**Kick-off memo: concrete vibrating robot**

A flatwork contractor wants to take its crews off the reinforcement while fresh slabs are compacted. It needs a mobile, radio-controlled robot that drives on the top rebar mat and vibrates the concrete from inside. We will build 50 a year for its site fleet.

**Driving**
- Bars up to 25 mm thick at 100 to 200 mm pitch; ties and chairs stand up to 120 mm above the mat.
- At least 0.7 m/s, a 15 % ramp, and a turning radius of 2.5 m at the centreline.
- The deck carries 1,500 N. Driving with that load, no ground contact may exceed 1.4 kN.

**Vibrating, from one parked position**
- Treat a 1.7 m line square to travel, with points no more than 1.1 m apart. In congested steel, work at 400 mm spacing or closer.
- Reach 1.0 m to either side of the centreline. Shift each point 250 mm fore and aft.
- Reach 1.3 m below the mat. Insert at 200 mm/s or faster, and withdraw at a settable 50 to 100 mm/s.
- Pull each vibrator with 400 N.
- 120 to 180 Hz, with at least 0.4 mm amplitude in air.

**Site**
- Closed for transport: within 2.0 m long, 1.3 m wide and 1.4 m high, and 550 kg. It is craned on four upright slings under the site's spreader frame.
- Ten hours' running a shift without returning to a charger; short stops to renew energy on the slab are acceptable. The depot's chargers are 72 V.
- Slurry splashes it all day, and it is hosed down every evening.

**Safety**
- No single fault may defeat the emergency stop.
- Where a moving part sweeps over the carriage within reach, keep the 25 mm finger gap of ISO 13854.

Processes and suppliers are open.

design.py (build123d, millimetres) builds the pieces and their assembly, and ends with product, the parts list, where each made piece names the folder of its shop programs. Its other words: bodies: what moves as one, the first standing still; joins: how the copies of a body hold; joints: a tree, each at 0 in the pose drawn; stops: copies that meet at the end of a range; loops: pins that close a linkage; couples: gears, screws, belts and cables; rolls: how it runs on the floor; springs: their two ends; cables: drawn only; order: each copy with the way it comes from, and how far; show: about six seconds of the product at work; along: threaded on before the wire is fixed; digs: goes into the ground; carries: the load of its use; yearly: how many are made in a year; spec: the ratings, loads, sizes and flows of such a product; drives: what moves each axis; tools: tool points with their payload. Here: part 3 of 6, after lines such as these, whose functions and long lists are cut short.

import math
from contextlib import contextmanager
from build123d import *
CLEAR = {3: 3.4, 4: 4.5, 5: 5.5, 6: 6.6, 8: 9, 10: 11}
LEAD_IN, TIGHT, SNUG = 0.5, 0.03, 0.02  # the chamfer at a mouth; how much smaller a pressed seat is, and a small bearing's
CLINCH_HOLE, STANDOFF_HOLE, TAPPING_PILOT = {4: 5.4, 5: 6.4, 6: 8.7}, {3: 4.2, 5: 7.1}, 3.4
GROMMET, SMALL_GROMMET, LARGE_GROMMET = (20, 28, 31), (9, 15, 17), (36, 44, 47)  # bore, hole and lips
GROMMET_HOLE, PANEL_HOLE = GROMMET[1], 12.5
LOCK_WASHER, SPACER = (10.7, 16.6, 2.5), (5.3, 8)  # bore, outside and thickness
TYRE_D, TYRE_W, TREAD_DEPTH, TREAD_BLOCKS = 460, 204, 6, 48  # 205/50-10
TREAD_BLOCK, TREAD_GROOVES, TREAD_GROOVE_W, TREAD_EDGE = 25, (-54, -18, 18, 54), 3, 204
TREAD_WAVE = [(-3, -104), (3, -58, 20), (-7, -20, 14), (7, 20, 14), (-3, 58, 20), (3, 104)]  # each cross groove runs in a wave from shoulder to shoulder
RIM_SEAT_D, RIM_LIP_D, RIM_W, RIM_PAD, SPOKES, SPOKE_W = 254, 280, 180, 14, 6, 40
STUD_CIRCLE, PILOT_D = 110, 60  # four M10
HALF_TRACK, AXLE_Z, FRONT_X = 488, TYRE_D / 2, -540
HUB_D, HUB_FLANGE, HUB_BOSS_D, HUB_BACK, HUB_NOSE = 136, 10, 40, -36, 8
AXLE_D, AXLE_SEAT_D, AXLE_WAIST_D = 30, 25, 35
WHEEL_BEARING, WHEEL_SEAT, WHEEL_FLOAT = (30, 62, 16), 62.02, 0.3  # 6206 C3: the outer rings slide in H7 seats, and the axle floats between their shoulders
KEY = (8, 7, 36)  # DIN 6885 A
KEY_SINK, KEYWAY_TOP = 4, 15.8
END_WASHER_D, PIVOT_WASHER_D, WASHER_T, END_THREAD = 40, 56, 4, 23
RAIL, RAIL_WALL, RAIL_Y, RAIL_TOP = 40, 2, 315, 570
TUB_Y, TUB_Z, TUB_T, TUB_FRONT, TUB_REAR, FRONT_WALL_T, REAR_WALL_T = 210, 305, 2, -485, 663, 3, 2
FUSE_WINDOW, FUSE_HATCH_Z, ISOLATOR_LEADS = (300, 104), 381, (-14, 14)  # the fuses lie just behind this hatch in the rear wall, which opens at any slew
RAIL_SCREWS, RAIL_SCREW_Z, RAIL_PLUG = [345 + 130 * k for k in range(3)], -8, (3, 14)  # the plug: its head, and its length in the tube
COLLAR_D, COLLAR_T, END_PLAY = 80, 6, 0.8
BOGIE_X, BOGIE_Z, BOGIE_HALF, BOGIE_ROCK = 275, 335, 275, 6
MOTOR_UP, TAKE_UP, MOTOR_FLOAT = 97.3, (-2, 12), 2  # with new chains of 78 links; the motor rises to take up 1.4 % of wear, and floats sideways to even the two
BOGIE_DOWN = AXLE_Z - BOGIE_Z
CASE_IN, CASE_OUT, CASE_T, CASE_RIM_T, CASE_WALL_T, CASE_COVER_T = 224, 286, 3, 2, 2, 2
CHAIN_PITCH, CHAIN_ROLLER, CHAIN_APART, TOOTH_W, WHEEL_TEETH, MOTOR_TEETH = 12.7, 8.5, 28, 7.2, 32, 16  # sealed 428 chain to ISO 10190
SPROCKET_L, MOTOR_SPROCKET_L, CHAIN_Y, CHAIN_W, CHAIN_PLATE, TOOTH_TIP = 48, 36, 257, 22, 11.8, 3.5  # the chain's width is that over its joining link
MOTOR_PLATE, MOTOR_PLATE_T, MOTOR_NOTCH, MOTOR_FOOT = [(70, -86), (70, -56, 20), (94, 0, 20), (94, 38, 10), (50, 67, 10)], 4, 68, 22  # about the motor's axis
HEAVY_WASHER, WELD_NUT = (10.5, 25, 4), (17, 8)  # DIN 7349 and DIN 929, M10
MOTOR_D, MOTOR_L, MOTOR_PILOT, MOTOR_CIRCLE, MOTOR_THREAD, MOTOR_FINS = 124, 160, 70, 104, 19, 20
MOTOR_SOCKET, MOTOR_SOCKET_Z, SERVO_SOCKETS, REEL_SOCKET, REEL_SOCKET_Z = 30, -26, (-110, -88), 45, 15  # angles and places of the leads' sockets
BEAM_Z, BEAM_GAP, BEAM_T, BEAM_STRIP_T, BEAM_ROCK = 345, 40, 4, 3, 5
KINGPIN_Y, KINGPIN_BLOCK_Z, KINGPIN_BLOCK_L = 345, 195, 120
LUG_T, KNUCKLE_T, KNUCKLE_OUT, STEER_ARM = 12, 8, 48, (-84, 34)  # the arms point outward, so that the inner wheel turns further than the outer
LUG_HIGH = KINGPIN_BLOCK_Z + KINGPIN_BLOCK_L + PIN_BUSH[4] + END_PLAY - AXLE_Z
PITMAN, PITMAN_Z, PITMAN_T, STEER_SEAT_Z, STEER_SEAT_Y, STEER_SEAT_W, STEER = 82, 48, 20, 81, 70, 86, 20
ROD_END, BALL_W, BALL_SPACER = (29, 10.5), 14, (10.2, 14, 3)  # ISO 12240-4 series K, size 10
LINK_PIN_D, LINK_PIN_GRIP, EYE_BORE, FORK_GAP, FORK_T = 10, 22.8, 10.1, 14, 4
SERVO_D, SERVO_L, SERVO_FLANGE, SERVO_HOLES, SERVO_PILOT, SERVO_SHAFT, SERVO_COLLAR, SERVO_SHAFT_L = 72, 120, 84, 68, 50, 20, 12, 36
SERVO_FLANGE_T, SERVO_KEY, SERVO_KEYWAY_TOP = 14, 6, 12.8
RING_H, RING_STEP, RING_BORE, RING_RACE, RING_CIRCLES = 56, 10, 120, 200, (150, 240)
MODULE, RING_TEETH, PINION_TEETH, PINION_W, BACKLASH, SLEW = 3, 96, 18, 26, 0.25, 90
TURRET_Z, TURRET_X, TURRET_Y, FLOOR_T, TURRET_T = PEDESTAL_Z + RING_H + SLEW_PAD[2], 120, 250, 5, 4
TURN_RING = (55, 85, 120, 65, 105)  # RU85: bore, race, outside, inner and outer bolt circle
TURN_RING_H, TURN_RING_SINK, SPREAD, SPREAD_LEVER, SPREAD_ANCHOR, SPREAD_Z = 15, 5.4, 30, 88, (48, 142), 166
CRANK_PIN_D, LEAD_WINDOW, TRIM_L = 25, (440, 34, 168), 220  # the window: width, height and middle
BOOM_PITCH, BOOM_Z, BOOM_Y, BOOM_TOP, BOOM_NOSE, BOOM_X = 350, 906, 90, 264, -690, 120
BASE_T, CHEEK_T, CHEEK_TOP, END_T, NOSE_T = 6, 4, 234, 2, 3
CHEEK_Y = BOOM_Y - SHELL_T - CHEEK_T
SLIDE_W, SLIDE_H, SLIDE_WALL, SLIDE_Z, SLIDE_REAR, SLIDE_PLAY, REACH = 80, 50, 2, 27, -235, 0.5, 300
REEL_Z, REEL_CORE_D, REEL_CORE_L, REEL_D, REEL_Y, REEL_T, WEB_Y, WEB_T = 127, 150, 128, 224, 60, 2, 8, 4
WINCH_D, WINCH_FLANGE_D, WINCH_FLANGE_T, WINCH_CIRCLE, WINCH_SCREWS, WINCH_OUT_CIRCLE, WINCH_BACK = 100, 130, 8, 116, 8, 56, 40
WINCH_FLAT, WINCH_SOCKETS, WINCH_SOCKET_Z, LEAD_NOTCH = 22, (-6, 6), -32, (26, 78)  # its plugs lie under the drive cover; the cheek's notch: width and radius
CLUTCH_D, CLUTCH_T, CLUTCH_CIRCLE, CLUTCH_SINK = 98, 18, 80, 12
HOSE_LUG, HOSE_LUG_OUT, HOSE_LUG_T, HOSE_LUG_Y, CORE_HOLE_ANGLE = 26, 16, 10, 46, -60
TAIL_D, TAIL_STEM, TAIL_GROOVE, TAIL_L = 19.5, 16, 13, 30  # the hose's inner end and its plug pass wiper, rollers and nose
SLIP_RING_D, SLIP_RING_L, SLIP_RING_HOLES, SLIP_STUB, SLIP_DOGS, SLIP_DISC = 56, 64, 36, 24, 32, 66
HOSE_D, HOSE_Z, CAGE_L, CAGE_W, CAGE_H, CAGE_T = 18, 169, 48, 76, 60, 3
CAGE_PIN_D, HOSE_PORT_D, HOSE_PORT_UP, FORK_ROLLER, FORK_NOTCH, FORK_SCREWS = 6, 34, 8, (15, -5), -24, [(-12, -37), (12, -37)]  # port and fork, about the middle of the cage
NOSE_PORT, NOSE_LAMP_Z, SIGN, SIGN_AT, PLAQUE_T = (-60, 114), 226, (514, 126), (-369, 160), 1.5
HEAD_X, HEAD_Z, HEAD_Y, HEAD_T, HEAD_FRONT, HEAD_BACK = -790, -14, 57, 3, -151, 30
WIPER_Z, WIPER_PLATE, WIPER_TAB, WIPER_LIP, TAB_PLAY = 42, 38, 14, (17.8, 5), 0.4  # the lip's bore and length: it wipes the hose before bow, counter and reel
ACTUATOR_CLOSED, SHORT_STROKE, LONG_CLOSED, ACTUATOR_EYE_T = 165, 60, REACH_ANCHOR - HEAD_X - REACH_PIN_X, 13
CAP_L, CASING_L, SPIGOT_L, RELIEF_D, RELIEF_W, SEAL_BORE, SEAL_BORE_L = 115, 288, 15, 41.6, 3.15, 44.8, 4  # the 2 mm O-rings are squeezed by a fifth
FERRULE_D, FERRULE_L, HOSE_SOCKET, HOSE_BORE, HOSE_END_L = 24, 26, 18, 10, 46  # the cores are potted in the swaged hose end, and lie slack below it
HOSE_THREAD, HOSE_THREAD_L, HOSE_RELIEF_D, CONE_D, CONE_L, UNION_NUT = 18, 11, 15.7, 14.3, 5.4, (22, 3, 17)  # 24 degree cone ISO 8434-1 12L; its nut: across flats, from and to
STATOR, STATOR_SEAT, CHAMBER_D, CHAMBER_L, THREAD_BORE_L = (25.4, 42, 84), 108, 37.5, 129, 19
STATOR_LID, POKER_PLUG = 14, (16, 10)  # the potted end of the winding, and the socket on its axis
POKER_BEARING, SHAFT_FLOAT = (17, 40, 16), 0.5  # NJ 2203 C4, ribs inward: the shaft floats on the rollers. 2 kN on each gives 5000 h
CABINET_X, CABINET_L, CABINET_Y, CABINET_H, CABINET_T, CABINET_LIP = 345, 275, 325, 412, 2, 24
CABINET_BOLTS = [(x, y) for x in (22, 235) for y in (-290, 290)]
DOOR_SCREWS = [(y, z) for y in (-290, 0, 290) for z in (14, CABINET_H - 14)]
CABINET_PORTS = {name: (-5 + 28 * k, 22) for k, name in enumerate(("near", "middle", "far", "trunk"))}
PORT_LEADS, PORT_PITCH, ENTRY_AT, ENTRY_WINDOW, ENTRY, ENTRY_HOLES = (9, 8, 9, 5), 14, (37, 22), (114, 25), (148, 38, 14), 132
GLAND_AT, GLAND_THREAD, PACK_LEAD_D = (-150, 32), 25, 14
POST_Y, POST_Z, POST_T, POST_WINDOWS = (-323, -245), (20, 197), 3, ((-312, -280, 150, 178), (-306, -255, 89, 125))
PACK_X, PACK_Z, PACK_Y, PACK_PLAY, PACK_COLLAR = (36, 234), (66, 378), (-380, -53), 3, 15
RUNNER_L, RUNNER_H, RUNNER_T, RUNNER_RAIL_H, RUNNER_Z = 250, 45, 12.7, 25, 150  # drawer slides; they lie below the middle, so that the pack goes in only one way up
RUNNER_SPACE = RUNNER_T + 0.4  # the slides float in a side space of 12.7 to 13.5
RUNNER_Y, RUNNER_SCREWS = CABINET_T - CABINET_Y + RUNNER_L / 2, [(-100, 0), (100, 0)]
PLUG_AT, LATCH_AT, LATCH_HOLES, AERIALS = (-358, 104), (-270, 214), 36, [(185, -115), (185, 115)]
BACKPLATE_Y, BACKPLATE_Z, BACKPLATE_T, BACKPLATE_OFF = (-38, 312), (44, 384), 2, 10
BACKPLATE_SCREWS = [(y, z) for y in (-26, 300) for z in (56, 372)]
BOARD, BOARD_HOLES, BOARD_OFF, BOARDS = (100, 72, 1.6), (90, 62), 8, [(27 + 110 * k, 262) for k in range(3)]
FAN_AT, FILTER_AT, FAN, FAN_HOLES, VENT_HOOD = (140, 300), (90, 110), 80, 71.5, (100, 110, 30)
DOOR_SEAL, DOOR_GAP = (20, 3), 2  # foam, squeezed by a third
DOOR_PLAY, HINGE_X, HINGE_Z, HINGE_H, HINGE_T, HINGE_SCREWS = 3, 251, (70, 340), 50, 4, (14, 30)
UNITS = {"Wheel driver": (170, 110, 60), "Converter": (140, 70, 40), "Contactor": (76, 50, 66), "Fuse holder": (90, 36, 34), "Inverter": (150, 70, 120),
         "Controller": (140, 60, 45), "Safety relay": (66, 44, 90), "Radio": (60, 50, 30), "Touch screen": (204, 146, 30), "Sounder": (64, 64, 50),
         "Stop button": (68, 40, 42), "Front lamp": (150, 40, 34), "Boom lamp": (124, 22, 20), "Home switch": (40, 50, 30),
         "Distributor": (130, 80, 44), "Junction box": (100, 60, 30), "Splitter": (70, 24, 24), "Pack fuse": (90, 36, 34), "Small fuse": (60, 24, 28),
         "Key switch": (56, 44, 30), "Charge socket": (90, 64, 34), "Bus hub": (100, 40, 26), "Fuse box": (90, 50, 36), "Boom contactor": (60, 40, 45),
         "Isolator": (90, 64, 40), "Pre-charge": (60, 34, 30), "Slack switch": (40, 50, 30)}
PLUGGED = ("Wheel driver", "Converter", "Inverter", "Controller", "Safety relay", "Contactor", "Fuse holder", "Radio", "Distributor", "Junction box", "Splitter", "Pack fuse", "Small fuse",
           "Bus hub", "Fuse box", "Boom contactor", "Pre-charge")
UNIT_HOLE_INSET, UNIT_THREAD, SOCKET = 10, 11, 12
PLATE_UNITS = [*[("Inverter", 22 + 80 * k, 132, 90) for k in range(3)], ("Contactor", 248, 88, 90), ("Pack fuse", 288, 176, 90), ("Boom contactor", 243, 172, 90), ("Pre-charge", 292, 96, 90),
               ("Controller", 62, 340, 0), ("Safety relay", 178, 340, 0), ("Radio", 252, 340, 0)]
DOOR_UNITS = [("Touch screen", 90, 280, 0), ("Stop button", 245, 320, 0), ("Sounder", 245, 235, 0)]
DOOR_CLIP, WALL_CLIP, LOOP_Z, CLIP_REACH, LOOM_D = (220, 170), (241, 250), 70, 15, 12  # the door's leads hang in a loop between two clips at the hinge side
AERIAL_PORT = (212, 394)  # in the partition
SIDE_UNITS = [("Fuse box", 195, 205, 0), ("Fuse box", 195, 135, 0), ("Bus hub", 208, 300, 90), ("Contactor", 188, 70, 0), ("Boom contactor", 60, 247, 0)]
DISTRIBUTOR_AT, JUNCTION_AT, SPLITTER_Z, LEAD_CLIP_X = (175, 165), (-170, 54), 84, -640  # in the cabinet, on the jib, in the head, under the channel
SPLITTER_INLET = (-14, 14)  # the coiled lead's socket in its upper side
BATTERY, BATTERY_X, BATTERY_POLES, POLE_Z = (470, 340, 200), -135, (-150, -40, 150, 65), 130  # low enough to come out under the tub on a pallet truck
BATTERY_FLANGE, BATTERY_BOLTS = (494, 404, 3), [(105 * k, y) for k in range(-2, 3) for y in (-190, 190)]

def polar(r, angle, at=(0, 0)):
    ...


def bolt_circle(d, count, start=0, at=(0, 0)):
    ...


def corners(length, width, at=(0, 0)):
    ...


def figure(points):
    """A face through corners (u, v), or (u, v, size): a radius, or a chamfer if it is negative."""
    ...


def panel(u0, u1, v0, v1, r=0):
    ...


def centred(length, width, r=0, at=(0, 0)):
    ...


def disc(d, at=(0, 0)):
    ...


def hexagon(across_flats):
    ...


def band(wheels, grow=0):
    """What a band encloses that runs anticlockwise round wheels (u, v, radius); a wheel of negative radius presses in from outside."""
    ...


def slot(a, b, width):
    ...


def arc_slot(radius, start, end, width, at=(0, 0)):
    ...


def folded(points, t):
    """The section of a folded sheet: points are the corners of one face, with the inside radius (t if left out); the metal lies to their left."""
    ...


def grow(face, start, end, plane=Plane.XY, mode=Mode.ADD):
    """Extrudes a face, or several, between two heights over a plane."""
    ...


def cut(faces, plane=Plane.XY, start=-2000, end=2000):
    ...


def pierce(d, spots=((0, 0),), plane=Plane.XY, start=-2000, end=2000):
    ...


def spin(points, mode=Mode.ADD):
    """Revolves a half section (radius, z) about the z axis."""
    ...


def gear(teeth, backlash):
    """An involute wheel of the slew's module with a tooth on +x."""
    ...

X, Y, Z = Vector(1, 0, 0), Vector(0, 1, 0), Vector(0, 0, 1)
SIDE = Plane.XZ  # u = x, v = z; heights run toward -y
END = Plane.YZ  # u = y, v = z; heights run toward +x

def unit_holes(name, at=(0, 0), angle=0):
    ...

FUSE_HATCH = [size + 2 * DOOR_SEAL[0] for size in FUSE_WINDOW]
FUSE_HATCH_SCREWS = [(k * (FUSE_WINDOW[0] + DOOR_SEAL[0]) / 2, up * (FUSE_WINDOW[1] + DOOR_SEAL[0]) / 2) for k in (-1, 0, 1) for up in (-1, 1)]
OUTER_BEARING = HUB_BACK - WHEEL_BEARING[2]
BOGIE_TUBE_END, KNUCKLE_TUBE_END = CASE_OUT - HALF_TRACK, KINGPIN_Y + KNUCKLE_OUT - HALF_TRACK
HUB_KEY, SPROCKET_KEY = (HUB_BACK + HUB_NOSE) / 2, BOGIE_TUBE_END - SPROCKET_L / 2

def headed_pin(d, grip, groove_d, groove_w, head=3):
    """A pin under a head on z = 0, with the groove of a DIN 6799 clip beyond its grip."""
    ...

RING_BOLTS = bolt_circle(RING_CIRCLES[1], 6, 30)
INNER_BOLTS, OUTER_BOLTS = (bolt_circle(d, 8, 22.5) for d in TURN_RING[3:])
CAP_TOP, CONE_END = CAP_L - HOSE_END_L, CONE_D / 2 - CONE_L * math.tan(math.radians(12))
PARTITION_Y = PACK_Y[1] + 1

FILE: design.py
def make_cabinet_body():
    with BuildPart() as body:
        grow(folded([(CABINET_L, CABINET_H - CABINET_LIP), (CABINET_L, CABINET_H), (0, CABINET_H), (0, 0), (CABINET_L, 0), (CABINET_L, CABINET_LIP)], CABINET_T), -CABINET_Y, CABINET_Y, SIDE)
        pierce(CLINCH_HOLE[6], CABINET_BOLTS, end=10)
        pierce(PANEL_HOLE, AERIALS, start=10)
        pierce(CLINCH_HOLE[5], DOOR_SCREWS, END, start=10)
        pierce(CLINCH_HOLE[5], bolt_circle(LATCH_HOLES, 2, 0, LATCH_AT), END, end=10)
        pierce(STANDOFF_HOLE[5], BACKPLATE_SCREWS, END, end=10)
        cut(centred(*ENTRY_WINDOW, 3, ENTRY_AT), END, end=10)
        pierce(CLINCH_HOLE[5], bolt_circle(ENTRY_HOLES, 2, 0, ENTRY_AT), END, end=10)
        pierce(GLAND_THREAD + 0.5, [GLAND_AT], END, end=10)
        pierce(5, [(CABINET_L / 2, 50)], end=10)  # drain
        pierce(CLEAR[5], unit_holes("Distributor", DISTRIBUTOR_AT, 90), end=10)
    return body.part


def make_cabinet_post():
    with BuildPart() as post:
        grow(panel(*POST_Y, *POST_Z, 3), 0, POST_T)
        cut([panel(*window, 4) for window in POST_WINDOWS])
    return post.part


def make_jamb():
    with BuildPart() as jamb:
        grow(centred(DOOR_SEAL[0], CABINET_H - 2 * CABINET_LIP), 0, CABINET_T)
    return jamb.part


def hinge_holes(leaf):
    """Where the hinges are screwed to the cabinet (-1) or the door (1), as x and z."""
    return [(HINGE_X + leaf * HINGE_SCREWS[0], z + up * HINGE_SCREWS[1] / 2) for z in HINGE_Z for up in (-1, 1)]


def cabinet_section():
    return panel(CABINET_T, CABINET_L - CABINET_T, CABINET_T, CABINET_H - CABINET_T, CABINET_T)


def make_cabinet_near_side():
    with BuildPart() as side:
        grow(cabinet_section(), 0, CABINET_T)
        cut(panel(PACK_X[0] - PACK_PLAY, PACK_X[1] + PACK_PLAY, PACK_Z[0] - PACK_PLAY, PACK_Z[1] + PACK_PLAY, 2))
        cut(centred(PACK_X[1] - PACK_X[0] + 2 * RUNNER_SPACE, RUNNER_H + 6, 2, (sum(PACK_X) / 2, RUNNER_Z)))  # the slides run out through it, behind the pack's collar
    return side.part


def make_cabinet_far_side():
    with BuildPart() as side:
        grow(cabinet_section(), 0, CABINET_T)
        for x, z in (FAN_AT, FILTER_AT):
            cut([slot((x - w, z + up), (x + w, z + up), 6) for up, w in ((-27, 20), (-18, 28), (-9, 32), (0, 34), (9, 32), (18, 28), (27, 20))])
            pierce(CLEAR[5], corners(FAN_HOLES, FAN_HOLES, (x, z)))
        pierce(CLEAR[5], [spot for name, x, z, angle in SIDE_UNITS for spot in unit_holes(name, (x, z), angle)])
        pierce(CLINCH_HOLE[4], hinge_holes(-1))
        pierce(STANDOFF_HOLE[5], [WALL_CLIP])
    return side.part


def make_partition():
    with BuildPart() as wall:
        grow(cabinet_section(), 0, CABINET_T)
        cut(centred(120, 36, 12, (130, 32)))
        pierce(SMALL_GROMMET[1], [AERIAL_PORT])
    return wall.part


BAY_X = (PACK_X[0] - RUNNER_SPACE - CABINET_T, PACK_X[1] + RUNNER_SPACE + CABINET_T)
BAY_Z = (PACK_Z[0] - PACK_PLAY - CABINET_T, PACK_Z[1] + PACK_PLAY + CABINET_T)


def bay_half(way):
    """One wall with the floor (1) or the roof (-1). Welded together they are a sleeve that shuts the pack off from the electrics."""
    (x0, x1), (z0, z1) = BAY_X[::way], BAY_Z[::way]
    grow(folded([(x0, z1 - way * CABINET_T), (x0, z0), (x1, z0)], CABINET_T), -PARTITION_Y, CABINET_Y - CABINET_T, SIDE)
    pierce(CLINCH_HOLE[4], [(RUNNER_Y + y, RUNNER_Z) for y, _ in RUNNER_SCREWS], END)


def make_bay():
    with BuildPart() as bay:
        bay_half(1)
    return bay.part


def make_bay_roof():
    with BuildPart() as roof:
        bay_half(-1)
    return roof.part


def board_holes():
    return [spot for at in BOARDS for spot in corners(*BOARD_HOLES, at)]


def make_backplate():
    with BuildPart() as plate:
        grow(panel(*BACKPLATE_Y, *BACKPLATE_Z, 5), 0, BACKPLATE_T)
        pierce(CLEAR[5], BACKPLATE_SCREWS + [spot for name, y, z, angle in PLATE_UNITS for spot in unit_holes(name, (y, z), angle)])
        pierce(STANDOFF_HOLE[3], board_holes())
    return plate.part


def make_door():
    with BuildPart() as door:
        half = CABINET_Y + DOOR_PLAY + CABINET_T
        grow(folded([(-20, -half), (CABINET_T, -half), (CABINET_T, half), (-20, half)], CABINET_T), 0, CABINET_H)
        pierce(CLEAR[5], DOOR_SCREWS + [spot for name, y, z, angle in DOOR_UNITS for spot in unit_holes(name, (y, z), angle)], END)
        pierce(14, [(y, z) for _, y, z, _ in DOOR_UNITS], END)
        pierce(STANDOFF_HOLE[5], [DOOR_CLIP], END)
        pierce(CLINCH_HOLE[4], [(x - CABINET_L - DOOR_GAP, z) for x, z in hinge_holes(1)], SIDE, end=0)
    return door.part


def make_notice():
    with BuildPart() as notice:
        grow(panel(*PACK_X, *PACK_Z, 3), 0, PLAQUE_T)
    return notice.part


def make_boom_board():
    with BuildPart() as board:
        grow(centred(*BOARD[:2]), 0, BOARD[2])
        pierce(3.2, corners(*BOARD_HOLES))
    return board.part


# ---- Bought parts ---------------------------------------------------------------------------------------------------
HEADS = {"ISO4762": {3: (5.5, 3, 2.5), 4: (7, 4, 3), 5: (8.5, 5, 4), 6: (10, 6, 5), 8: (13, 8, 6), 10: (16, 10, 8)}, "ISO7380": {4: (7.6, 2.2, 2.5), 5: (9.5, 2.75, 3), 6: (10.5, 3.3, 4), 8: (14, 4.4, 5)}}
HEXAGONS = {8: (13, 5.3, 6.8), 10: (16, 6.4, 8.4)}  # across flats, a bolt's head, a nut


def make_screw(standard, m, length):
    with BuildPart() as screw:
        shank = [(0, -length), (m / 2, -length, -0.5), (m / 2, 0)]
        if standard == "ISO4017":
            spin(shank + [(0, 0)])
            grow(hexagon(HEXAGONS[m][0]), 0, HEXAGONS[m][1])
        elif standard == "ISO4026":
            spin(shank + [(0, 0)])
            cut(hexagon(m / 2), start=-m / 2)
        else:
            d, h, key = HEADS[standard][m]
            crown = [(d / 2, h, -0.1 * m)] if standard == "ISO4762" else [(d / 2, 0.15 * h), (0.4 * d, 0.65 * h), (0.22 * d, h)]
            spin(shank + [(d / 2, 0), *crown, (0, h)])
            cut(hexagon(key), start=0.45 * h)
    return screw.part


def make_nut(m, insert=0):
    with BuildPart() as nut:
        flats, _, height = HEXAGONS[m]
        grow(hexagon(flats), 0, height)
        if insert:
            grow(disc(flats - 1), height, height + insert)
        pierce(m)
    return nut.part


def make_weld_nut():
    with BuildPart() as nut:
        grow(hexagon(WELD_NUT[0]), 0, WELD_NUT[1])
        pierce(10)
    return nut.part


def make_tapping_screw():
    with BuildPart() as screw:
        spin([(0, -9.5), (0.4, -9.5), (2.1, -6.1), (2.1, 0), (4, 0), (4, 2), (2.6, 3.5), (0, 3.5)])
    return screw.part


def make_ring(bore, outside, length):
    with BuildPart() as ring:
        grow(disc(outside), 0, length)
        if bore:
            pierce(bore)
    return ring.part


def make_poker_bearing_ring(outer):
    bore, outside, width = POKER_BEARING
    race, rib, lip, side = 11.05, 12.5, 16, 2.5
    section = [(outside / 2, 0, -LEAD_IN), (outside / 2, width, -LEAD_IN), (lip, width), (lip, width - side), (race + 0.03, width - side), (race + 0.03, side), (lip, side), (lip, 0)]
    with BuildPart() as ring:
        spin(section if outer else [(bore / 2, 0), (rib, 0), (rib, side), (race, side), (race, width, -LEAD_IN), (bore / 2, width)])
    return ring.part


def make_wheel_bearing_ring(outer):
    bore, outside, width = WHEEL_BEARING
    play = 0.03 if outer else 0
    race, balls = bore / 2 + 5 + play, bore / 2 + 8 + play
    track = [(race, 0), (race, width / 4 - play), (balls, width / 4 - play), (balls, 0.75 * width + play), (race, 0.75 * width + play), (race, width)]
    with BuildPart() as ring:
        spin(track + [((outside if outer else bore) / 2, z, -1) for z in (width, 0)])
    return ring.part


def make_bush(bore, seat, length, flange_d, flange_t):
    with BuildPart() as bush:
        spin([(bore / 2, flange_t), (flange_d / 2, flange_t), (flange_d / 2, 0), (seat / 2, 0), (seat / 2, flange_t - length, -0.3), (bore / 2, flange_t - length)])
    return bush.part


def make_clip(groove, outside, t):
    with BuildPart() as clip:
        grow(disc(outside), 0, t)
        pierce(groove)
        cut(panel(0, outside, -0.44 * groove, 0.44 * groove))
    return clip.part


def make_clinch_nut(m, body, height):
    with BuildPart() as nut:
        spin([(m / 2, -0.9), (CLINCH_HOLE[m] / 2, -0.9), (CLINCH_HOLE[m] / 2, 0), (body / 2, 0), (body / 2, height), (m / 2, height)])
    return nut.part


def make_grommet(sizes, sheet):
    with BuildPart() as grommet:
        bore, groove, lip = (d / 2 for d in sizes)
        spin([(bore, -2, 1), (groove - 0.5, -2), (lip, -0.5), (lip, 0), (groove, 0), (groove, sheet), (lip, sheet), (lip, sheet + 2, 1), (bore, sheet + 2, 1)])
    return grommet.part


def make_hose_wiper():
    with BuildPart() as wiper:
        add(make_grommet(GROMMET, HEAD_T))
        bore, length = WIPER_LIP
        spin([(GROMMET[0] / 2, 1), (GROMMET[0] / 2 + 2, -1), (bore / 2 + 0.8, -length), (bore / 2, -length)])
    return wiper.part


def port_spots(name):
    return corners(PORT_PITCH, PORT_PITCH, CABINET_PORTS[name])


def make_cable_entry():
    with BuildPart() as frame:
        grow(centred(*ENTRY[:2], 5, ENTRY_AT), -ENTRY[2], 0)
        cut([disc(d, spot) for name in CABINET_PORTS for d, spot in zip(PORT_LEADS, port_spots(name))])
        pierce(CLEAR[5], bolt_circle(ENTRY_HOLES, 2, 0, ENTRY_AT))
    return frame.part


def make_gland():
    with BuildPart() as gland:
        spin([(0, -9), (GLAND_THREAD / 2, -9, -1), (GLAND_THREAD / 2, 0), (14, 0), (14, 26, 5), (0, 26)])
        grow(hexagon(30), 0, 6)
        pierce(PACK_LEAD_D)
    return gland.part


def make_gland_nut():
    with BuildPart() as nut:
        grow(hexagon(32), 0, 6)
        pierce(GLAND_THREAD)
    return nut.part


def make_lead_clip(d):
    with BuildPart() as clip:
        loop = (CLIP_REACH, d / 2 + 1)
        grow(panel(-7, CLIP_REACH, 0, 1), -6, 6, END)
        grow(disc(d + 2, loop), -6, 6, END)
        pierce(d, [loop], END)
        pierce(CLEAR[5])
    return clip.part

def make_o_ring():
    with BuildPart() as ring:
        Torus((RELIEF_D + SEAL_BORE) / 4, 1)
    return ring.part


def make_cage_pin():
    with BuildPart() as pin:
        spin(headed_pin(CAGE_PIN_D, CAGE_H + END_PLAY, 5, 0.75, head=2))
    return pin.part


def make_hose_end():
    with BuildPart() as end:  # from the cap's shoulder
        bore, mouth, ferrule = HOSE_BORE / 2 - 0.4, HOSE_THREAD_L, HOSE_END_L - FERRULE_L
        spin([(bore, mouth - CONE_L / 2), ((CONE_END + CONE_D / 2) / 2, mouth - CONE_L / 2), (CONE_D / 2, mouth), (CONE_D / 2, mouth + 1), (8, mouth + 1), (8, mouth + 3), (6.5, mouth + 3), (6.5, ferrule),
              (FERRULE_D / 2, ferrule, -1), (FERRULE_D / 2, HOSE_END_L, -1), (HOSE_D / 2, HOSE_END_L), (HOSE_D / 2, HOSE_END_L - HOSE_SOCKET), (bore, HOSE_END_L - HOSE_SOCKET)])
    return end.part


def make_union_nut():
    with BuildPart() as nut:
        flats, start, end = UNION_NUT
        grow(hexagon(flats), start, end)
        pierce(HOSE_THREAD, end=HOSE_THREAD_L + 3)
        pierce(13.2)
    return nut.part


def make_hose_tail():
    with BuildPart() as end:
        stem, groove, floor = TAIL_STEM / 2, TAIL_GROOVE / 2, FERRULE_L - HOSE_SOCKET
        spin([(0, -TAIL_L), (stem, -TAIL_L, -1), (stem, -HOSE_LUG_T / 2 - 3.1), (groove, -HOSE_LUG_T / 2 - 3.1), (groove, 3.1 - HOSE_LUG_T / 2), (stem, 3.1 - HOSE_LUG_T / 2), (stem, 0),
              (TAIL_D / 2, 0), (TAIL_D / 2, FERRULE_L), (HOSE_D / 2, FERRULE_L), (HOSE_D / 2, floor), (0, floor)])
    return end.part


def make_stator():
    with BuildPart() as stator:
        (bore, outside, length), top = STATOR, STATOR[2] + STATOR_LID
        spin([(bore / 2, 0), (outside / 2, 0, -LEAD_IN), (outside / 2, length + 3), (12, length + 3), (12, top), (0, top), (0, length), (bore / 2, length)])
        pierce(POKER_PLUG[0], start=top - POKER_PLUG[1])
    return stator.part


def make_poker_plug():
    with BuildPart() as plug:
        d, depth = POKER_PLUG
        spin([(0, -depth), (d / 2, -depth, -1), (d / 2, 0), (10, 0), (10, 14, 3), (0, 14)])
    return plug.part


def make_edge_trim():
    with BuildPart() as trim:
        grow(panel(-2, TURRET_T + 2, -7, 2, 1.5), -TRIM_L / 2, TRIM_L / 2, SIDE)
        cut(panel(0, TURRET_T, -8, 0), SIDE)
    return trim.part


def make_door_seal():
    with BuildPart() as gasket:
        (width, t), low = DOOR_SEAL, CABINET_LIP - DOOR_SEAL[0]
        grow(panel(-CABINET_Y, CABINET_Y, low, CABINET_H - low), 0, t)
        cut(panel(width - CABINET_Y, CABINET_Y - width, CABINET_LIP, CABINET_H - CABINET_LIP))
        pierce(SPACER[1], DOOR_SCREWS)
    return gasket.part


def make_hatch_seal():
    with BuildPart() as gasket:
        grow(centred(*FUSE_HATCH), 0, DOOR_SEAL[1])
        cut(centred(*FUSE_WINDOW))
        pierce(SPACER[1], FUSE_HATCH_SCREWS)
    return gasket.part


def make_rail_plug():
    with BuildPart() as plug:
        (head, length), bore = RAIL_PLUG, RAIL - 2 * RAIL_WALL
        grow(centred(RAIL, RAIL, 2 * RAIL_WALL), 0, head)
        grow(centred(bore, bore, RAIL_WALL), -length, 0)
        cut(centred(bore - 5, bore - 5, 1), end=0)
    return plug.part


def make_hinge_leaf(leaf):
    """About the foot of the pin on the cabinet's side, the pin along y; the door's leaf (1) lies higher than the cabinet's (-1)."""
    step_up = DOOR_PLAY + CABINET_T
    foot, pin = step_up * (leaf > 0), (0, step_up + HINGE_T)
    with BuildPart() as half:
        grow(panel(*sorted((leaf * 6, leaf * 22)), -HINGE_H / 2, HINGE_H / 2), foot, foot + HINGE_T)
        grow(band([(*pin, 5), (leaf * 7, foot + HINGE_T / 2, HINGE_T / 2 - 0.5)]), *sorted((leaf * 0.1, leaf * HINGE_H / 2)), SIDE)
        if leaf < 0:
            grow(disc(5, pin), -1, HINGE_H / 2, SIDE)
        else:
            pierce(5.1, [pin], SIDE)
        pierce(CLEAR[4], [(leaf * HINGE_SCREWS[0], up * HINGE_SCREWS[1] / 2) for up in (-1, 1)])
    return half.part


def make_vent_hood():
    with BuildPart() as cowl:  # open toward +y, which is downward
        width, height, depth = VENT_HOOD
        grow(figure([(-height / 2, 0), (height / 2, 0), (height / 2, depth), (-height / 2, depth, 14)]), -width / 2, width / 2, END)
        cut(figure([(3 - height / 2, -1), (height, -1), (height, depth - 2), (3 - height / 2, depth - 2, 12)]), END, 3 - width / 2, width / 2 - 3)
    return cowl.part


def make_runner():
    with BuildPart() as channel:
        grow(centred(RUNNER_L, RUNNER_H), 0, RUNNER_T - 2)
        cut(centred(RUNNER_L, RUNNER_RAIL_H + 0.1), start=4.45)
        cut(centred(RUNNER_L, 12), start=1.5)
        pierce(CLEAR[4], RUNNER_SCREWS)
    return channel.part


def make_runner_rail():
    with BuildPart() as rail:
        grow(centred(RUNNER_L, RUNNER_RAIL_H), 4.5, RUNNER_T)
        cut(centred(RUNNER_L, RUNNER_RAIL_H - 4), end=RUNNER_T - 1.5)
        pierce(CLEAR[4], RUNNER_SCREWS)
    return rail.part


def make_key():
    with BuildPart() as key:
        run = (KEY[2] - KEY[0]) / 2
        grow(slot((0, -run), (0, run), KEY[0]), 0, KEY[1], END)
    return key.part


def make_tyre():
    half, top, seat, lip, bead = TYRE_W / 2, TYRE_D / 2, RIM_SEAT_D / 2, RIM_LIP_D / 2, RIM_W / 2 - 6
    across = lambda side: side + [(p[0], -p[1], *p[2:]) for p in side[::-1]]
    crown = top - TREAD_DEPTH
    with BuildPart() as blocks:
        section = across([(crown - 4, half - 30), (TREAD_EDGE, half - 12), (TREAD_EDGE, half - 1), (top - 11, half - 6), (top - 3, half - 16), (top - 0.5, half - 28)])
        grow(figure(section), -TREAD_BLOCK, TREAD_BLOCK, SIDE)
        for z in TREAD_GROOVES:
            pierce(TYRE_D + 2, start=z - TREAD_GROOVE_W / 2, end=z + TREAD_GROOVE_W / 2)
        grow(figure([(u + side * TREAD_BLOCK / 2, *more) for side in (1, -1) for u, *more in TREAD_WAVE[::side]]), 0, top, END, Mode.INTERSECT)
    with BuildPart() as tyre:
        wall = [(lip + 1, bead), (lip + 3, bead + 11, 2), (lip + 9, bead + 12, 2), (lip + 12, bead + 9), (174, half + 2, 70), (crown, half - 7, 26)]  # a rib guards the rim's lip
        spin([(seat, bead), *across(wall), (seat, -bead), (seat, 12 - bead), *across([(lip + 4, bead - 12), (174, half - 10, 60), (top - 20, half - 20, 20)])[::-1], (seat, bead - 12)])
        add([block.rotate(Axis.Z, 360 * k / TREAD_BLOCKS) for k in range(TREAD_BLOCKS) for block in blocks.solids()], clean=False)
    return tyre.part


def make_rim():
    half, seat, lip = RIM_W / 2, RIM_SEAT_D / 2, RIM_LIP_D / 2
    with BuildPart() as rim:
        spin([(PILOT_D / 2, 0, -1), (72, 0), (80, 26), (104, 50), (seat - 4, half - 20), (seat - 4, half - 6), (seat - 8, half - 6), (100, 66, 80), (68, 42, 80), (PILOT_D / 2, 32)])
        windows = [figure([(70, -14, 6), (seat + 4, -(seat + 4) * math.tan(math.pi / SPOKES) + SPOKE_W / 2 / math.cos(math.pi / SPOKES)),
                           (seat + 4, (seat + 4) * math.tan(math.pi / SPOKES) - SPOKE_W / 2 / math.cos(math.pi / SPOKES)), (70, 14, 6)]).rotate(Axis.Z, 180 / SPOKES), slot((78, 0), (seat + 4, 0), 13)]
        cut([window.rotate(Axis.Z, 360 * k / SPOKES) for k in range(SPOKES) for window in windows])
        spin([(lip, half, 2), (seat - 1, half, 2), (seat - 5, half - 12), (seat - 5, 12 - half), (seat - 1, -half, 2), (lip, -half, 2), (lip, 6 - half), (seat, 6 - half), (seat, half - 6), (lip, half - 6)])
        pierce(CLEAR[10], bolt_circle(STUD_CIRCLE, 4, 45))
        pierce(26, bolt_circle(STUD_CIRCLE, 4, 45), start=RIM_PAD)
    return rim.part


def make_hub_cap():
    with BuildPart() as cap:
        r = PILOT_D / 2
        spin([(r - 2, 22), (r, 22, -0.8), (r, 33), (r - 1, 54, 6), (0, 57), (0, 55), (r - 3, 52, 4), (r - 2, 32)])
    return cap.part


def pitch_radius(teeth):
    return CHAIN_PITCH / 2 / math.sin(math.pi / teeth)


def sprocket(teeth, length, rows):
    r, step = pitch_radius(teeth), 360 / teeth
    seat = math.degrees(CHAIN_ROLLER / 2 / r)
    outline = [p for k in range(teeth) for p in (polar(r - CHAIN_ROLLER / 2, k * step - seat / 2), polar(r - CHAIN_ROLLER / 2, k * step + seat / 2), polar(r + TOOTH_TIP, (k + 0.44) * step), polar(r + TOOTH_TIP, (k + 0.56) * step))]
    grow(disc(HUB_BOSS_D), -length / 2, length / 2)
    for z in rows:
        grow(figure(outline), z - TOOTH_W / 2, z + TOOTH_W / 2)
    pierce(AXLE_SEAT_D)
    cut(panel(0, KEYWAY_TOP, -KEY[0] / 2, KEY[0] / 2))


def make_wheel_sprocket(row):
    with BuildPart() as wheel:
        sprocket(WHEEL_TEETH, SPROCKET_L, [CHAIN_Y + row * CHAIN_APART / 2 - HALF_TRACK - SPROCKET_KEY])
    return wheel.part


def make_motor_sprocket():
    with BuildPart() as wheel:
        sprocket(MOTOR_TEETH, MOTOR_SPROCKET_L, [-CHAIN_APART / 2, CHAIN_APART / 2])
    return wheel.part


def make_chain():
    with BuildPart() as chain:
        wheels = [(0, MOTOR_UP, pitch_radius(MOTOR_TEETH)), (BOGIE_HALF, BOGIE_DOWN, pitch_radius(WHEEL_TEETH))]
        grow(band(wheels, CHAIN_PLATE / 2), -CHAIN_W / 2, CHAIN_W / 2)
        cut(band(wheels, -CHAIN_PLATE / 2))
        cut(band(wheels, TOOTH_TIP + 0.05), start=-TOOTH_W / 2 - 0.3, end=TOOTH_W / 2 + 0.3)
    return chain.part


def socket(d, radius, angle, z):
    """The socket for a lead's keyed plug, in a round case."""
    pierce(d, plane=Plane((0, 0, z), z_dir=(*polar(1, angle), 0)), start=radius - 6, end=radius + 1)


def make_wheel_motor():
    with BuildPart() as motor:
        r = MOTOR_D / 2
        spin([(0, -MOTOR_L), (r - 14, -MOTOR_L, 8), (r - 10, 18 - MOTOR_L), (r - 10, -44), (r, -40), (r, 0, -1), (MOTOR_PILOT / 2, 0), (MOTOR_PILOT / 2, 3, -LEAD_IN), (15.05, 3), (15.05, -30), (0, -30)])
        grow([centred(12, 5, 0, (r - 5, 0)).rotate(Axis.Z, 360 * k / MOTOR_FINS) for k in range(MOTOR_FINS)], 20 - MOTOR_L, -44)
        pierce(8, bolt_circle(MOTOR_CIRCLE, 4, 45), start=-MOTOR_THREAD)
        for angle in (-MOTOR_SOCKET, MOTOR_SOCKET):
            socket(16, r, angle, MOTOR_SOCKET_Z)
    return motor.part


def keyed_shaft(collar_d, back, collar, d, length, key, keyway_top):
    spin([(0, back), (collar_d / 2, back), (collar_d / 2, collar), (d / 2 - 0.01, collar), (d / 2 - 0.01, length, -1), (0, length)])
    grow(slot((0, collar + 2 + key / 2), (0, length - 2 - key / 2), key - 0.02), d / 2 - 2, keyway_top - 0.3, END)
    pierce(10, start=length - END_THREAD)


MOTOR_COLLAR = CASE_OUT + CASE_T + MOTOR_PLATE_T - CHAIN_Y - MOTOR_SPROCKET_L / 2
MOTOR_SHAFT_L = MOTOR_COLLAR + MOTOR_SPROCKET_L - 1


def make_wheel_motor_shaft():
    with BuildPart() as shaft:
        keyed_shaft(30, -29.9, MOTOR_COLLAR, AXLE_SEAT_D, MOTOR_SHAFT_L, KEY[0], KEYWAY_TOP)
    return shaft.part


def make_servo():
    with BuildPart() as servo:
        grow(centred(SERVO_FLANGE, SERVO_FLANGE, 8), -SERVO_FLANGE_T, 0)
        spin([(0, -SERVO_FLANGE_T - SERVO_L), (SERVO_D / 2 - 4, -SERVO_FLANGE_T - SERVO_L, -3), (SERVO_D / 2 - 4, -66), (SERVO_D / 2, -62), (SERVO_D / 2, 0), (SERVO_PILOT / 2, 0), (SERVO_PILOT / 2, 3, -LEAD_IN), (0, 3)])
        pierce(26.1, start=-20)
        pierce(CLEAR[6], corners(SERVO_HOLES, SERVO_HOLES))
        for z in SERVO_SOCKETS:  # 72 V, and the bus
            socket(12, SERVO_D / 2 - 4, 90, z)
    return servo.part


def make_servo_shaft():
    with BuildPart() as shaft:
        keyed_shaft(26, -19.9, SERVO_COLLAR, SERVO_SHAFT, SERVO_SHAFT_L, SERVO_KEY, SERVO_KEYWAY_TOP)
    return shaft.part


BALL_PITCH = BALL_W + BALL_SPACER[2]
ROD_INNER = {where: (-PITMAN, 0, BEAM_Z + PITMAN_Z + BALL_W / 2 - k * BALL_PITCH) for k, where in enumerate(("near", "far"), 1)}  # one over the other, on one bolt
ROD_OUTER = (STEER_ARM[0], KINGPIN_Y + STEER_ARM[1], AXLE_Z + LUG_HIGH + LUG_T + BALL_PITCH - BALL_W / 2)


def make_tie_rod(where):
    with BuildPart() as rod:
        far = Vector(math.dist(ROD_INNER[where][:2], ROD_OUTER[:2]), 0, ROD_OUTER[2] - ROD_INNER[where][2])
        (head_d, head_w), along, length = ROD_END, Plane((0, 0, 0), x_dir=Y, z_dir=far), far.length
        grow([disc(head_d, (x, 0)) for x in (0, length)], -head_w / 2, head_w / 2, Plane((0, 0, 0), x_dir=far, z_dir=far.cross(Y)))
        grow(disc(10), 12, length - 12, along)
        grow(disc(14), 30, length - 30, along)
        for start in (28, length - 56):
            grow(hexagon(17), start, start + 28, along)
        for end in (Vector(0, 0, 0), far):  # the balls stand upright
            grow(disc(13, (end.X, 0)), end.Z - BALL_W / 2, end.Z + BALL_W / 2)
        pierce(EYE_BORE, [(0, 0), (far.X, 0)])
    return rod.part


def make_slew_ring_inner():
    with BuildPart() as ring:
        grow(disc(RING_RACE - 0.2), 0, RING_H - RING_STEP)
        grow(disc(RING_RACE), 0, RING_STEP / 2)  # its pilot
        pierce(RING_BORE)
        pierce(CLEAR[8], bolt_circle(RING_CIRCLES[0], 6))
        pierce(15, bolt_circle(RING_CIRCLES[0], 6), start=RING_H - RING_STEP - 8)
    return ring.part


def make_slew_ring_gear():
    with BuildPart() as ring:
        grow(gear(RING_TEETH, 0), RING_STEP, RING_H)
        pierce(RING_RACE)
        pierce(10, RING_BOLTS, start=RING_H - END_THREAD)
    return ring.part


def make_turn_ring_outer():
    with BuildPart() as ring:
        grow(disc(TURN_RING[2]), 0, TURN_RING_H)
        pierce(TURN_RING[1])
        pierce(CLEAR[5], OUTER_BOLTS)
        pierce(9.5, OUTER_BOLTS, end=TURN_RING_SINK)
    return ring.part


def make_turn_ring_inner():
    with BuildPart() as ring:
        grow(disc(TURN_RING[1] - 0.1), 0, TURN_RING_H)
        pierce(TURN_RING[0])
        pierce(5, INNER_BOLTS)
    return ring.part


def actuator_case(stroke, motor):
    """From its rear eye along +x, the eye's pin along y: gearbox, tube and the motor beside it."""
    grow(slot((0, 0), (16, 0), 20), -ACTUATOR_EYE_T / 2, ACTUATOR_EYE_T / 2, SIDE)
    grow(panel(-15, 45, -15, 15, 8), 14, 44, END)
    grow(disc(24), 44, stroke + 65, END)
    grow(disc(26, (30, 0)), 44, motor, END)
    pierce(16.1, plane=END, start=48, end=stroke + 56)
    pierce(14.1, plane=END, start=48)
    pierce(EYE_BORE, plane=SIDE)


def actuator_rod(closed):
    """From its front eye along -x."""
    grow(disc(20), -ACTUATOR_EYE_T / 2, ACTUATOR_EYE_T / 2, SIDE)
    grow(disc(12), -14, -7, END)
    grow(disc(14), 56 - closed, -14, END)
    grow(disc(16), 48 - closed, 56 - closed, END)
    pierce(EYE_BORE, plane=SIDE)


def make_short_actuator():
    with BuildPart() as case:
        actuator_case(SHORT_STROKE, 100)
    return case.part


def make_short_rod():
    with BuildPart() as rod:
        actuator_rod(ACTUATOR_CLOSED)
    return rod.part


def make_long_actuator():
    with BuildPart() as case:
        actuator_case(REACH, 130)
    return case.part


def make_long_rod():
    with BuildPart() as rod:
        actuator_rod(LONG_CLOSED)
    return rod.part


WINCH_FACE, WEB_FACE = CHEEK_Y + CHEEK_T + WEB_Y - CLUTCH_T, CHEEK_Y + CHEEK_T - WEB_Y - WEB_T


def make_winch():
    with BuildPart() as case:
        r = WINCH_D / 2
        spin([(0, -WINCH_BACK), (r - 4, -WINCH_BACK, -3), (r - 4, -WINCH_FLANGE_T), (WINCH_FLANGE_D / 2, -WINCH_FLANGE_T), (WINCH_FLANGE_D / 2, 0), (r, 0), (r, WINCH_FACE - 14.5, -1),
              (20.05, WINCH_FACE - 14.5), (20.05, 40), (0, 40)])
        pierce(CLEAR[4], bolt_circle(WINCH_CIRCLE, WINCH_SCREWS, 22.5))
        cut(panel(-r, r, WINCH_FLAT, r), end=-WINCH_FLANGE_T - 6)
        pierce(10, [(x, WINCH_SOCKET_Z) for x in WINCH_SOCKETS], SIDE, -r, 6 - WINCH_FLAT)  # 72 V, and the bus
    return case.part


def make_winch_flange():
    with BuildPart() as output:
        spin([(0, 40.1), (20, 40.1), (20, WINCH_FACE - 14), (37, WINCH_FACE - 14), (37, WINCH_FACE, -LEAD_IN), (0, WINCH_FACE)])
        pierce(6, bolt_circle(WINCH_OUT_CIRCLE, 4, 45))
    return output.part


def make_slip_clutch():
    with BuildPart() as clutch:
        grow(disc(CLUTCH_D), 0, CLUTCH_T)
        pierce(CLEAR[6], bolt_circle(WINCH_OUT_CIRCLE, 4, 45))
        pierce(11, bolt_circle(WINCH_OUT_CIRCLE, 4, 45), start=CLUTCH_T - CLUTCH_SINK)
        pierce(6, bolt_circle(CLUTCH_CIRCLE, 4))
    return clutch.part


def make_slip_ring():
    with BuildPart() as stator:
        grow(disc(SLIP_RING_D), 0, SLIP_RING_L)
        pierce(SLIP_STUB + 0.1, start=20)
        pierce(5, bolt_circle(SLIP_RING_HOLES, 2), end=UNIT_THREAD)
        for angle in (-REEL_SOCKET, REEL_SOCKET):
            socket(10, SLIP_RING_D / 2, angle, REEL_SOCKET_Z)
    return stator.part


def make_slip_ring_rotor():
    with BuildPart() as rotor:
        grow(disc(SLIP_STUB), 20.1, SLIP_RING_L + 1)
        grow(disc(SLIP_DISC), SLIP_RING_L + 1, WEB_FACE - 1)
        grow([disc(6, spot) for spot in bolt_circle(SLIP_DOGS, 2)], WEB_FACE - 1, WEB_FACE + WEB_T - 0.5)
    return rotor.part


def make_proximity_switch():
    with BuildPart() as switch:
        grow(disc(12), -42, 0)
        grow(disc(9), -50, -42)
    return switch.part


def make_lifting_eye():
    with BuildPart() as eye:  # DIN 580 M10
        spin([(0, -17), (5, -17, -0.5), (5, 0), (12.5, 0), (12.5, 3), (8, 9), (0, 9)])
        with Locations(SIDE * Pos(0, 22.5)):
            Torus(17.5, 5)
    return eye.part


def make_battery():
    with BuildPart() as battery:
        length, width, height = BATTERY
        grow(centred(*BATTERY_FLANGE[:2], 12), -BATTERY_FLANGE[2], 0)
        grow(centred(length, width, 12), 0, height - 14)
        grow(centred(length - 8, width - 8, 10), height - 14, height)
        pierce(CLEAR[6], BATTERY_BOLTS)
        pierce(20, [(y, POLE_Z) for y in BATTERY_POLES], END, length / 2 - SOCKET)
    return battery.part


def make_unit(name):
    length, width, height = UNITS[name]
    with BuildPart() as unit:
        grow(centred(length, width, min(6, width / 5)), 0, height)
        if name in ("Wheel driver", "Converter", "Inverter"):
            cut([centred(length - 44, 5, 0, (0, y)) for y in range(12 - width // 2, width // 2 - 8, 10)], start=height - 12)
        if name in PLUGGED:
            cut([centred(SOCKET + 4, width - 8, 0, (side * (length - SOCKET) / 2, 0)) for side in (-1, 1)], start=height - SOCKET)  # the plugs' sockets
        if name == "Stop button":
            spin([(0, height), (11, height), (11, height + 10), (20, height + 10), (20, height + 22, 7), (0, height + 24)])
        if name == "Sounder":
            spin([(0, height), (26, height), (24, height + 36, 12), (0, height + 36)])
        if name == "Key switch":
            grow(disc(28), height, height + 6)
        if name == "Isolator":
            grow(disc(52), height, height + 6)
            grow(centred(56, 12, 5), height + 6, height + 22)  # its handle
        if name == "Charge socket":
            grow(disc(50), height, height + 5)  # its flap
        if name == "Touch screen":
            cut(centred(154, 87, 2), start=height - 1)  # 7 inch
        if name == "Front lamp":
            pierce(18, [(22 * (k - 2.5), 0) for k in range(6)], start=height - 4)
        if name == "Boom lamp":
            for side in (-1, 1):  # its end brackets
                grow(centred(14, 31, 3, (side * (length / 2 + 6), 9.5)), 0, 2)
                grow(disc(16, (0, height / 2)), *sorted((side * length / 2, side * (length / 2 + 4))), END)
                grow(disc(8, (side * (length / 2 + 6), 17)), 2, 5)
        if name == "Splitter":
            pierce(13, [SPLITTER_INLET], SIDE, width / 2 - 6)
        pierce(5, unit_holes(name), end=UNIT_THREAD)
    return unit.part


def make_fan():
    with BuildPart() as fan:
        grow(centred(FAN, FAN, 4), 0, 25)
        cut([arc_slot(27, 72 * k + 14, 72 * k + 42, 18) for k in range(5)])
        pierce(5, corners(FAN_HOLES, FAN_HOLES))
    return fan.part


def make_inlet_filter():
    with BuildPart() as frame:
        grow(centred(FAN, FAN, 4), 0, 12)
        cut([centred(56, 10, 0, (0, y)) for y in (-21, -7, 7, 21)])
        pierce(5, corners(FAN_HOLES, FAN_HOLES))
    return frame.part


def make_aerial():
    with BuildPart() as aerial:
        spin([(0, -12), (6, -12), (6, 0), (11, 0), (11, 8), (6, 12), (4.5, 175, 3), (0, 175)])
    return aerial.part


def make_poker_battery():
    with BuildPart() as pack:
        grow(panel(*PACK_X, *PACK_Z, 4), -PACK_Y[1], -PACK_Y[0], SIDE)
        grow(panel(PACK_X[0] - PACK_COLLAR, PACK_X[1] + PACK_COLLAR, PACK_Z[0] - PACK_COLLAR, PACK_Z[1] + PACK_COLLAR, 6), CABINET_Y, CABINET_Y + 4, SIDE)
        grow([disc(7, (PACK_X[0] - 9, z)) for z in (166, 262, 358)], CABINET_Y + 4, CABINET_Y + 6, SIDE)  # the collar's screws
        grow([centred(34, 14, 2, (-350, 354)), disc(10, (-350, 323)), disc(18, (-353, 148))], PACK_X[0] - 3, PACK_X[0], END)  # charge gauge, its button, and the switch
        cut([centred(32, 4, 1, (-354, 200 + 8 * k)) for k in range(5)], END, PACK_X[0] - 1, PACK_X[0] + 2)  # vent
        for x in PACK_X:
            pierce(4, [(RUNNER_Y + y, RUNNER_Z) for y, _ in RUNNER_SCREWS], END, x - 8, x + 8)
        grow(panel(-8, PACK_X[0], LATCH_AT[1] - 15, LATCH_AT[1] + 15, 3), CABINET_Y, CABINET_Y + 4, SIDE)  # the latch's keeper
        pierce(24, [PLUG_AT], END, PACK_X[0] - 1, PACK_X[0] + 16)
        for z, way in ((PACK_Z[1], -8), (PACK_Z[0], 8)):
            pierce(10, [(sum(PACK_X) / 2 + x, PLUG_AT[0]) for x in (-50, 50)], start=min(z, z + way), end=max(z, z + way))
    return pack.part


def make_pack_handle():
    with BuildPart() as handle:
        with BuildLine(SIDE) as path:
            FilletPolyline((-50, -8), (-50, 32), (50, 32), (50, -8), radius=12)
        sweep(Pos(0, 0, -8) * disc(10, (-50, 0)), path.line)
    return handle.part


def make_plug():
    with BuildPart() as plug:
        spin([(0, -16), (12, -16, -1), (12, 0), (18, 0), (18, 44, 4), (11, 48), (9, 66), (0, 66)])
        grow(panel(16, 62, -2, 2), 4, 7)  # its dust cap hangs by a strap
        grow(disc(28, (74, 0)), 2, 16)
    return plug.part


def make_latch():
    with BuildPart() as latch:
        reach = CABINET_Y + 4 + LATCH_AT[0]
        grow(centred(54, 24, 3), 0, 14)
        grow(centred(62, 20, 5, (8, 0)), 14, 19)
        grow(panel(-reach - 4, -20, -11, 11, 2), 9, 13)
        grow(panel(-reach - 4, -reach, -11, 11), 1, 9)
        pierce(CLEAR[5], bolt_circle(LATCH_HOLES, 2))
        pierce(11, bolt_circle(LATCH_HOLES, 2), start=4)
    return latch.part


def make_panel_nut():
    with BuildPart() as nut:
        grow(hexagon(17), 0, 4)
        pierce(12)
    return nut.part


# ---- Where each copy sits, on which body, and in which order it goes in ---------------------------------------------
HOME, HALF_TOOTH = Location(), Rot(0, 0, 180 / PINION_TEETH)
SIDES = {"near": -1, "far": 1}
BOOMS = {"near": (-BOOM_PITCH, 1), "middle": (0, 1), "far": (BOOM_PITCH, -1)}  # where it stands, and the side of its jib
places, bodies, joins, order, benches = {}, {"chassis": []}, [], [], []
joints, loops, couples, stops, springs, drives, tools, rolling = [], [], [], [], [], [], [], []
named = {}


def numbers(v):
    return [round(a, 4) for a in v]


def facing(at, way, x_dir=None):
    return Plane(at, x_dir=x_dir, z_dir=way).location


def point(frame, x=0, y=0, z=0):
    return (frame * Pos(x, y, z)).position


def ahead(frame, x=0, y=0, z=1):
    return point(frame, x, y, z) - frame.position


def level(z, t=0, side=1):
    """For a plate drawn in x and y that lies from z up; side -1 turns it over."""
    return Pos(0, 0, z) if side > 0 else facing((0, 0, z + t), -Z, X)


def lengthwise(y, t, side=1):
    """For a plate drawn in x and z that lies from y outward, on that side."""
    return Pos(0, y + t if side > 0 else -y, 0) * SIDE.location


def crosswise(x, t=0, side=1):
    """For a plate drawn in y and z that lies from x rearward; side -1 turns it round."""
    return facing((x, 0, 0), X, Y) if side > 0 else facing((x + t, 0, 0), -X, -Y)


def copy(piece, place, body):
    places.setdefault(piece, []).append(place)
    name = f"{piece}-{len(places[piece])}"
    bodies.setdefault(body, []).append(name)
    return name


def place_of(name):
    piece, _, number = name.rpartition("-")
    return places[piece][int(number) - 1]


def step(names, way=None, travel=1500, **how):
    """One step of the order. way: the side that it comes from, or a list of moves from its place outward."""
    steps = benches[-1] if benches else order
    if isinstance(way, list):
        how["path"] = [numbers(move) for move in way]
    elif way is not None:
        how |= {"from": numbers(way), "travel": travel}
    steps.append({"put": names if isinstance(names, list) else [names], **how})


def put(piece, place, body, way=None, travel=1500, **held):
    """One copy in a step of its own; held names what it is welded, pressed, glued, snapped or clamped to."""
    name = copy(piece, place, body)
    step(name, way, travel)
    joins.extend([name, other, kind] for kind, others in held.items() for other in (others if isinstance(others, list) else [others]))
    return name


def put_unit(parts, way=None, travel=1500):
    """The parts of one bought unit, each (piece, place, body)."""
    names = [copy(*part) for part in parts]
    step(names, way, travel)
    return names


def put_all(piece, frame, spots, body, travel=30, then=(), **held):
    """Copies at spots of a frame, which come in along its z axis; 'then' is the rest of their way out."""
    names = [copy(piece, frame * Pos(*spot), body) for spot in spots]
    step(names, [ahead(frame) * travel, *then] if then else ahead(frame), travel)
    joins.extend([name, other, kind] for kind, other in held.items() for name in names)
    return names


def screws(piece, frame, spots, body, then=()):
    return put_all(piece, frame, spots, body, int(piece.rpartition("x")[2]) + 2, then)


def under(frame, t):
    """The frame for screws that come through a sheet of thickness t from behind it."""
    return frame * facing((0, 0, -t), -Z, X)


def mount(name, frame, t, body, way=None, screw="Button screw M5x10", then=()):
    unit = put(name, frame, body, ahead(frame) if way is None else way)
    screws(screw, under(frame, t), unit_holes(name), body, then)
    return unit


@contextmanager
def bench(name):
    """What is put inside is built aside, and goes in later as '@name'."""
    benches.append([])
    yield
    order.append({"group": name, "steps": benches.pop()})


def hinge(name, on, moves, at, axis, span=None, **more):
    joints.append({"name": name, "type": "hinge", "on": on, "moves": moves, "at": numbers(at), "axis": numbers(axis), **({"range": list(span)} if span else {}), **more})


def wheel_bearing(place, fixed, turning, way):
    """Gives the inner ring, which is pressed on to the axle."""
    return put_unit([("Wheel bearing inner ring", place, turning), ("Wheel bearing outer ring", place, fixed)], way, 200)[0]


def end_screw(frame, body, washer="End washer", then=()):
    """A bolt in a shaft's end, on a wedge-lock washer; without a plain washer it bears on the frame's face."""
    if washer:
        put_all(washer, frame, [(0, 0)], body, 30, then)
        frame *= Pos(0, 0, WASHER_T)
    put_all("Lock washer", frame, [(0, 0)], body, 30, then)
    screws("Hex bolt M10x25", frame * Pos(0, 0, LOCK_WASHER[2]), [(0, 0)], body, then)


def pinned(pin, grip, frame, body, clip_way, travel=None):
    """A headed pin under z = 0 of the frame, and its clip."""
    name = put(pin, frame, body, ahead(frame), travel or grip + 30)
    clip, t = {"Cage pin": ("Clip 5", 0.7), "Link pin": ("Clip 8", 1)}.get(pin, ("Clip 12", 1.3))
    put(clip, facing(point(frame, z=-grip - t - 0.02), ahead(frame), -clip_way), body, clip_way, 25, snap=name)
    return name


def wheel_end(frame, tube, back, fixed, turning):
    """Bearings, axle, seal and hub in a welded tube."""
    out = ahead(frame)
    inner = wheel_bearing(frame * Pos(0, 0, back), fixed, turning, -out)
    shaft = put("Drive axle" if back == BOGIE_TUBE_END else "Stub axle", frame, turning, out, 300, press=inner)
    joins.append([wheel_bearing(frame * Pos(0, 0, OUTER_BEARING), fixed, turning, out), shaft, "press"])
    put("Lip seal", frame * Pos(0, 0, HUB_BACK + 1), fixed, out, 100, press=tube)
    put("Key", frame * Pos(AXLE_SEAT_D / 2 - KEY_SINK, 0, HUB_KEY), turning, [X * 6, out * 60], press=shaft)
    put("Hub", frame, turning, out, 100)
    end_screw(frame * Pos(0, 0, HUB_NOSE), turning)
    return shaft


BEAM_PIVOT = facing((TUB_FRONT - FRONT_WALL_T, 0, BEAM_Z), -X, Y)
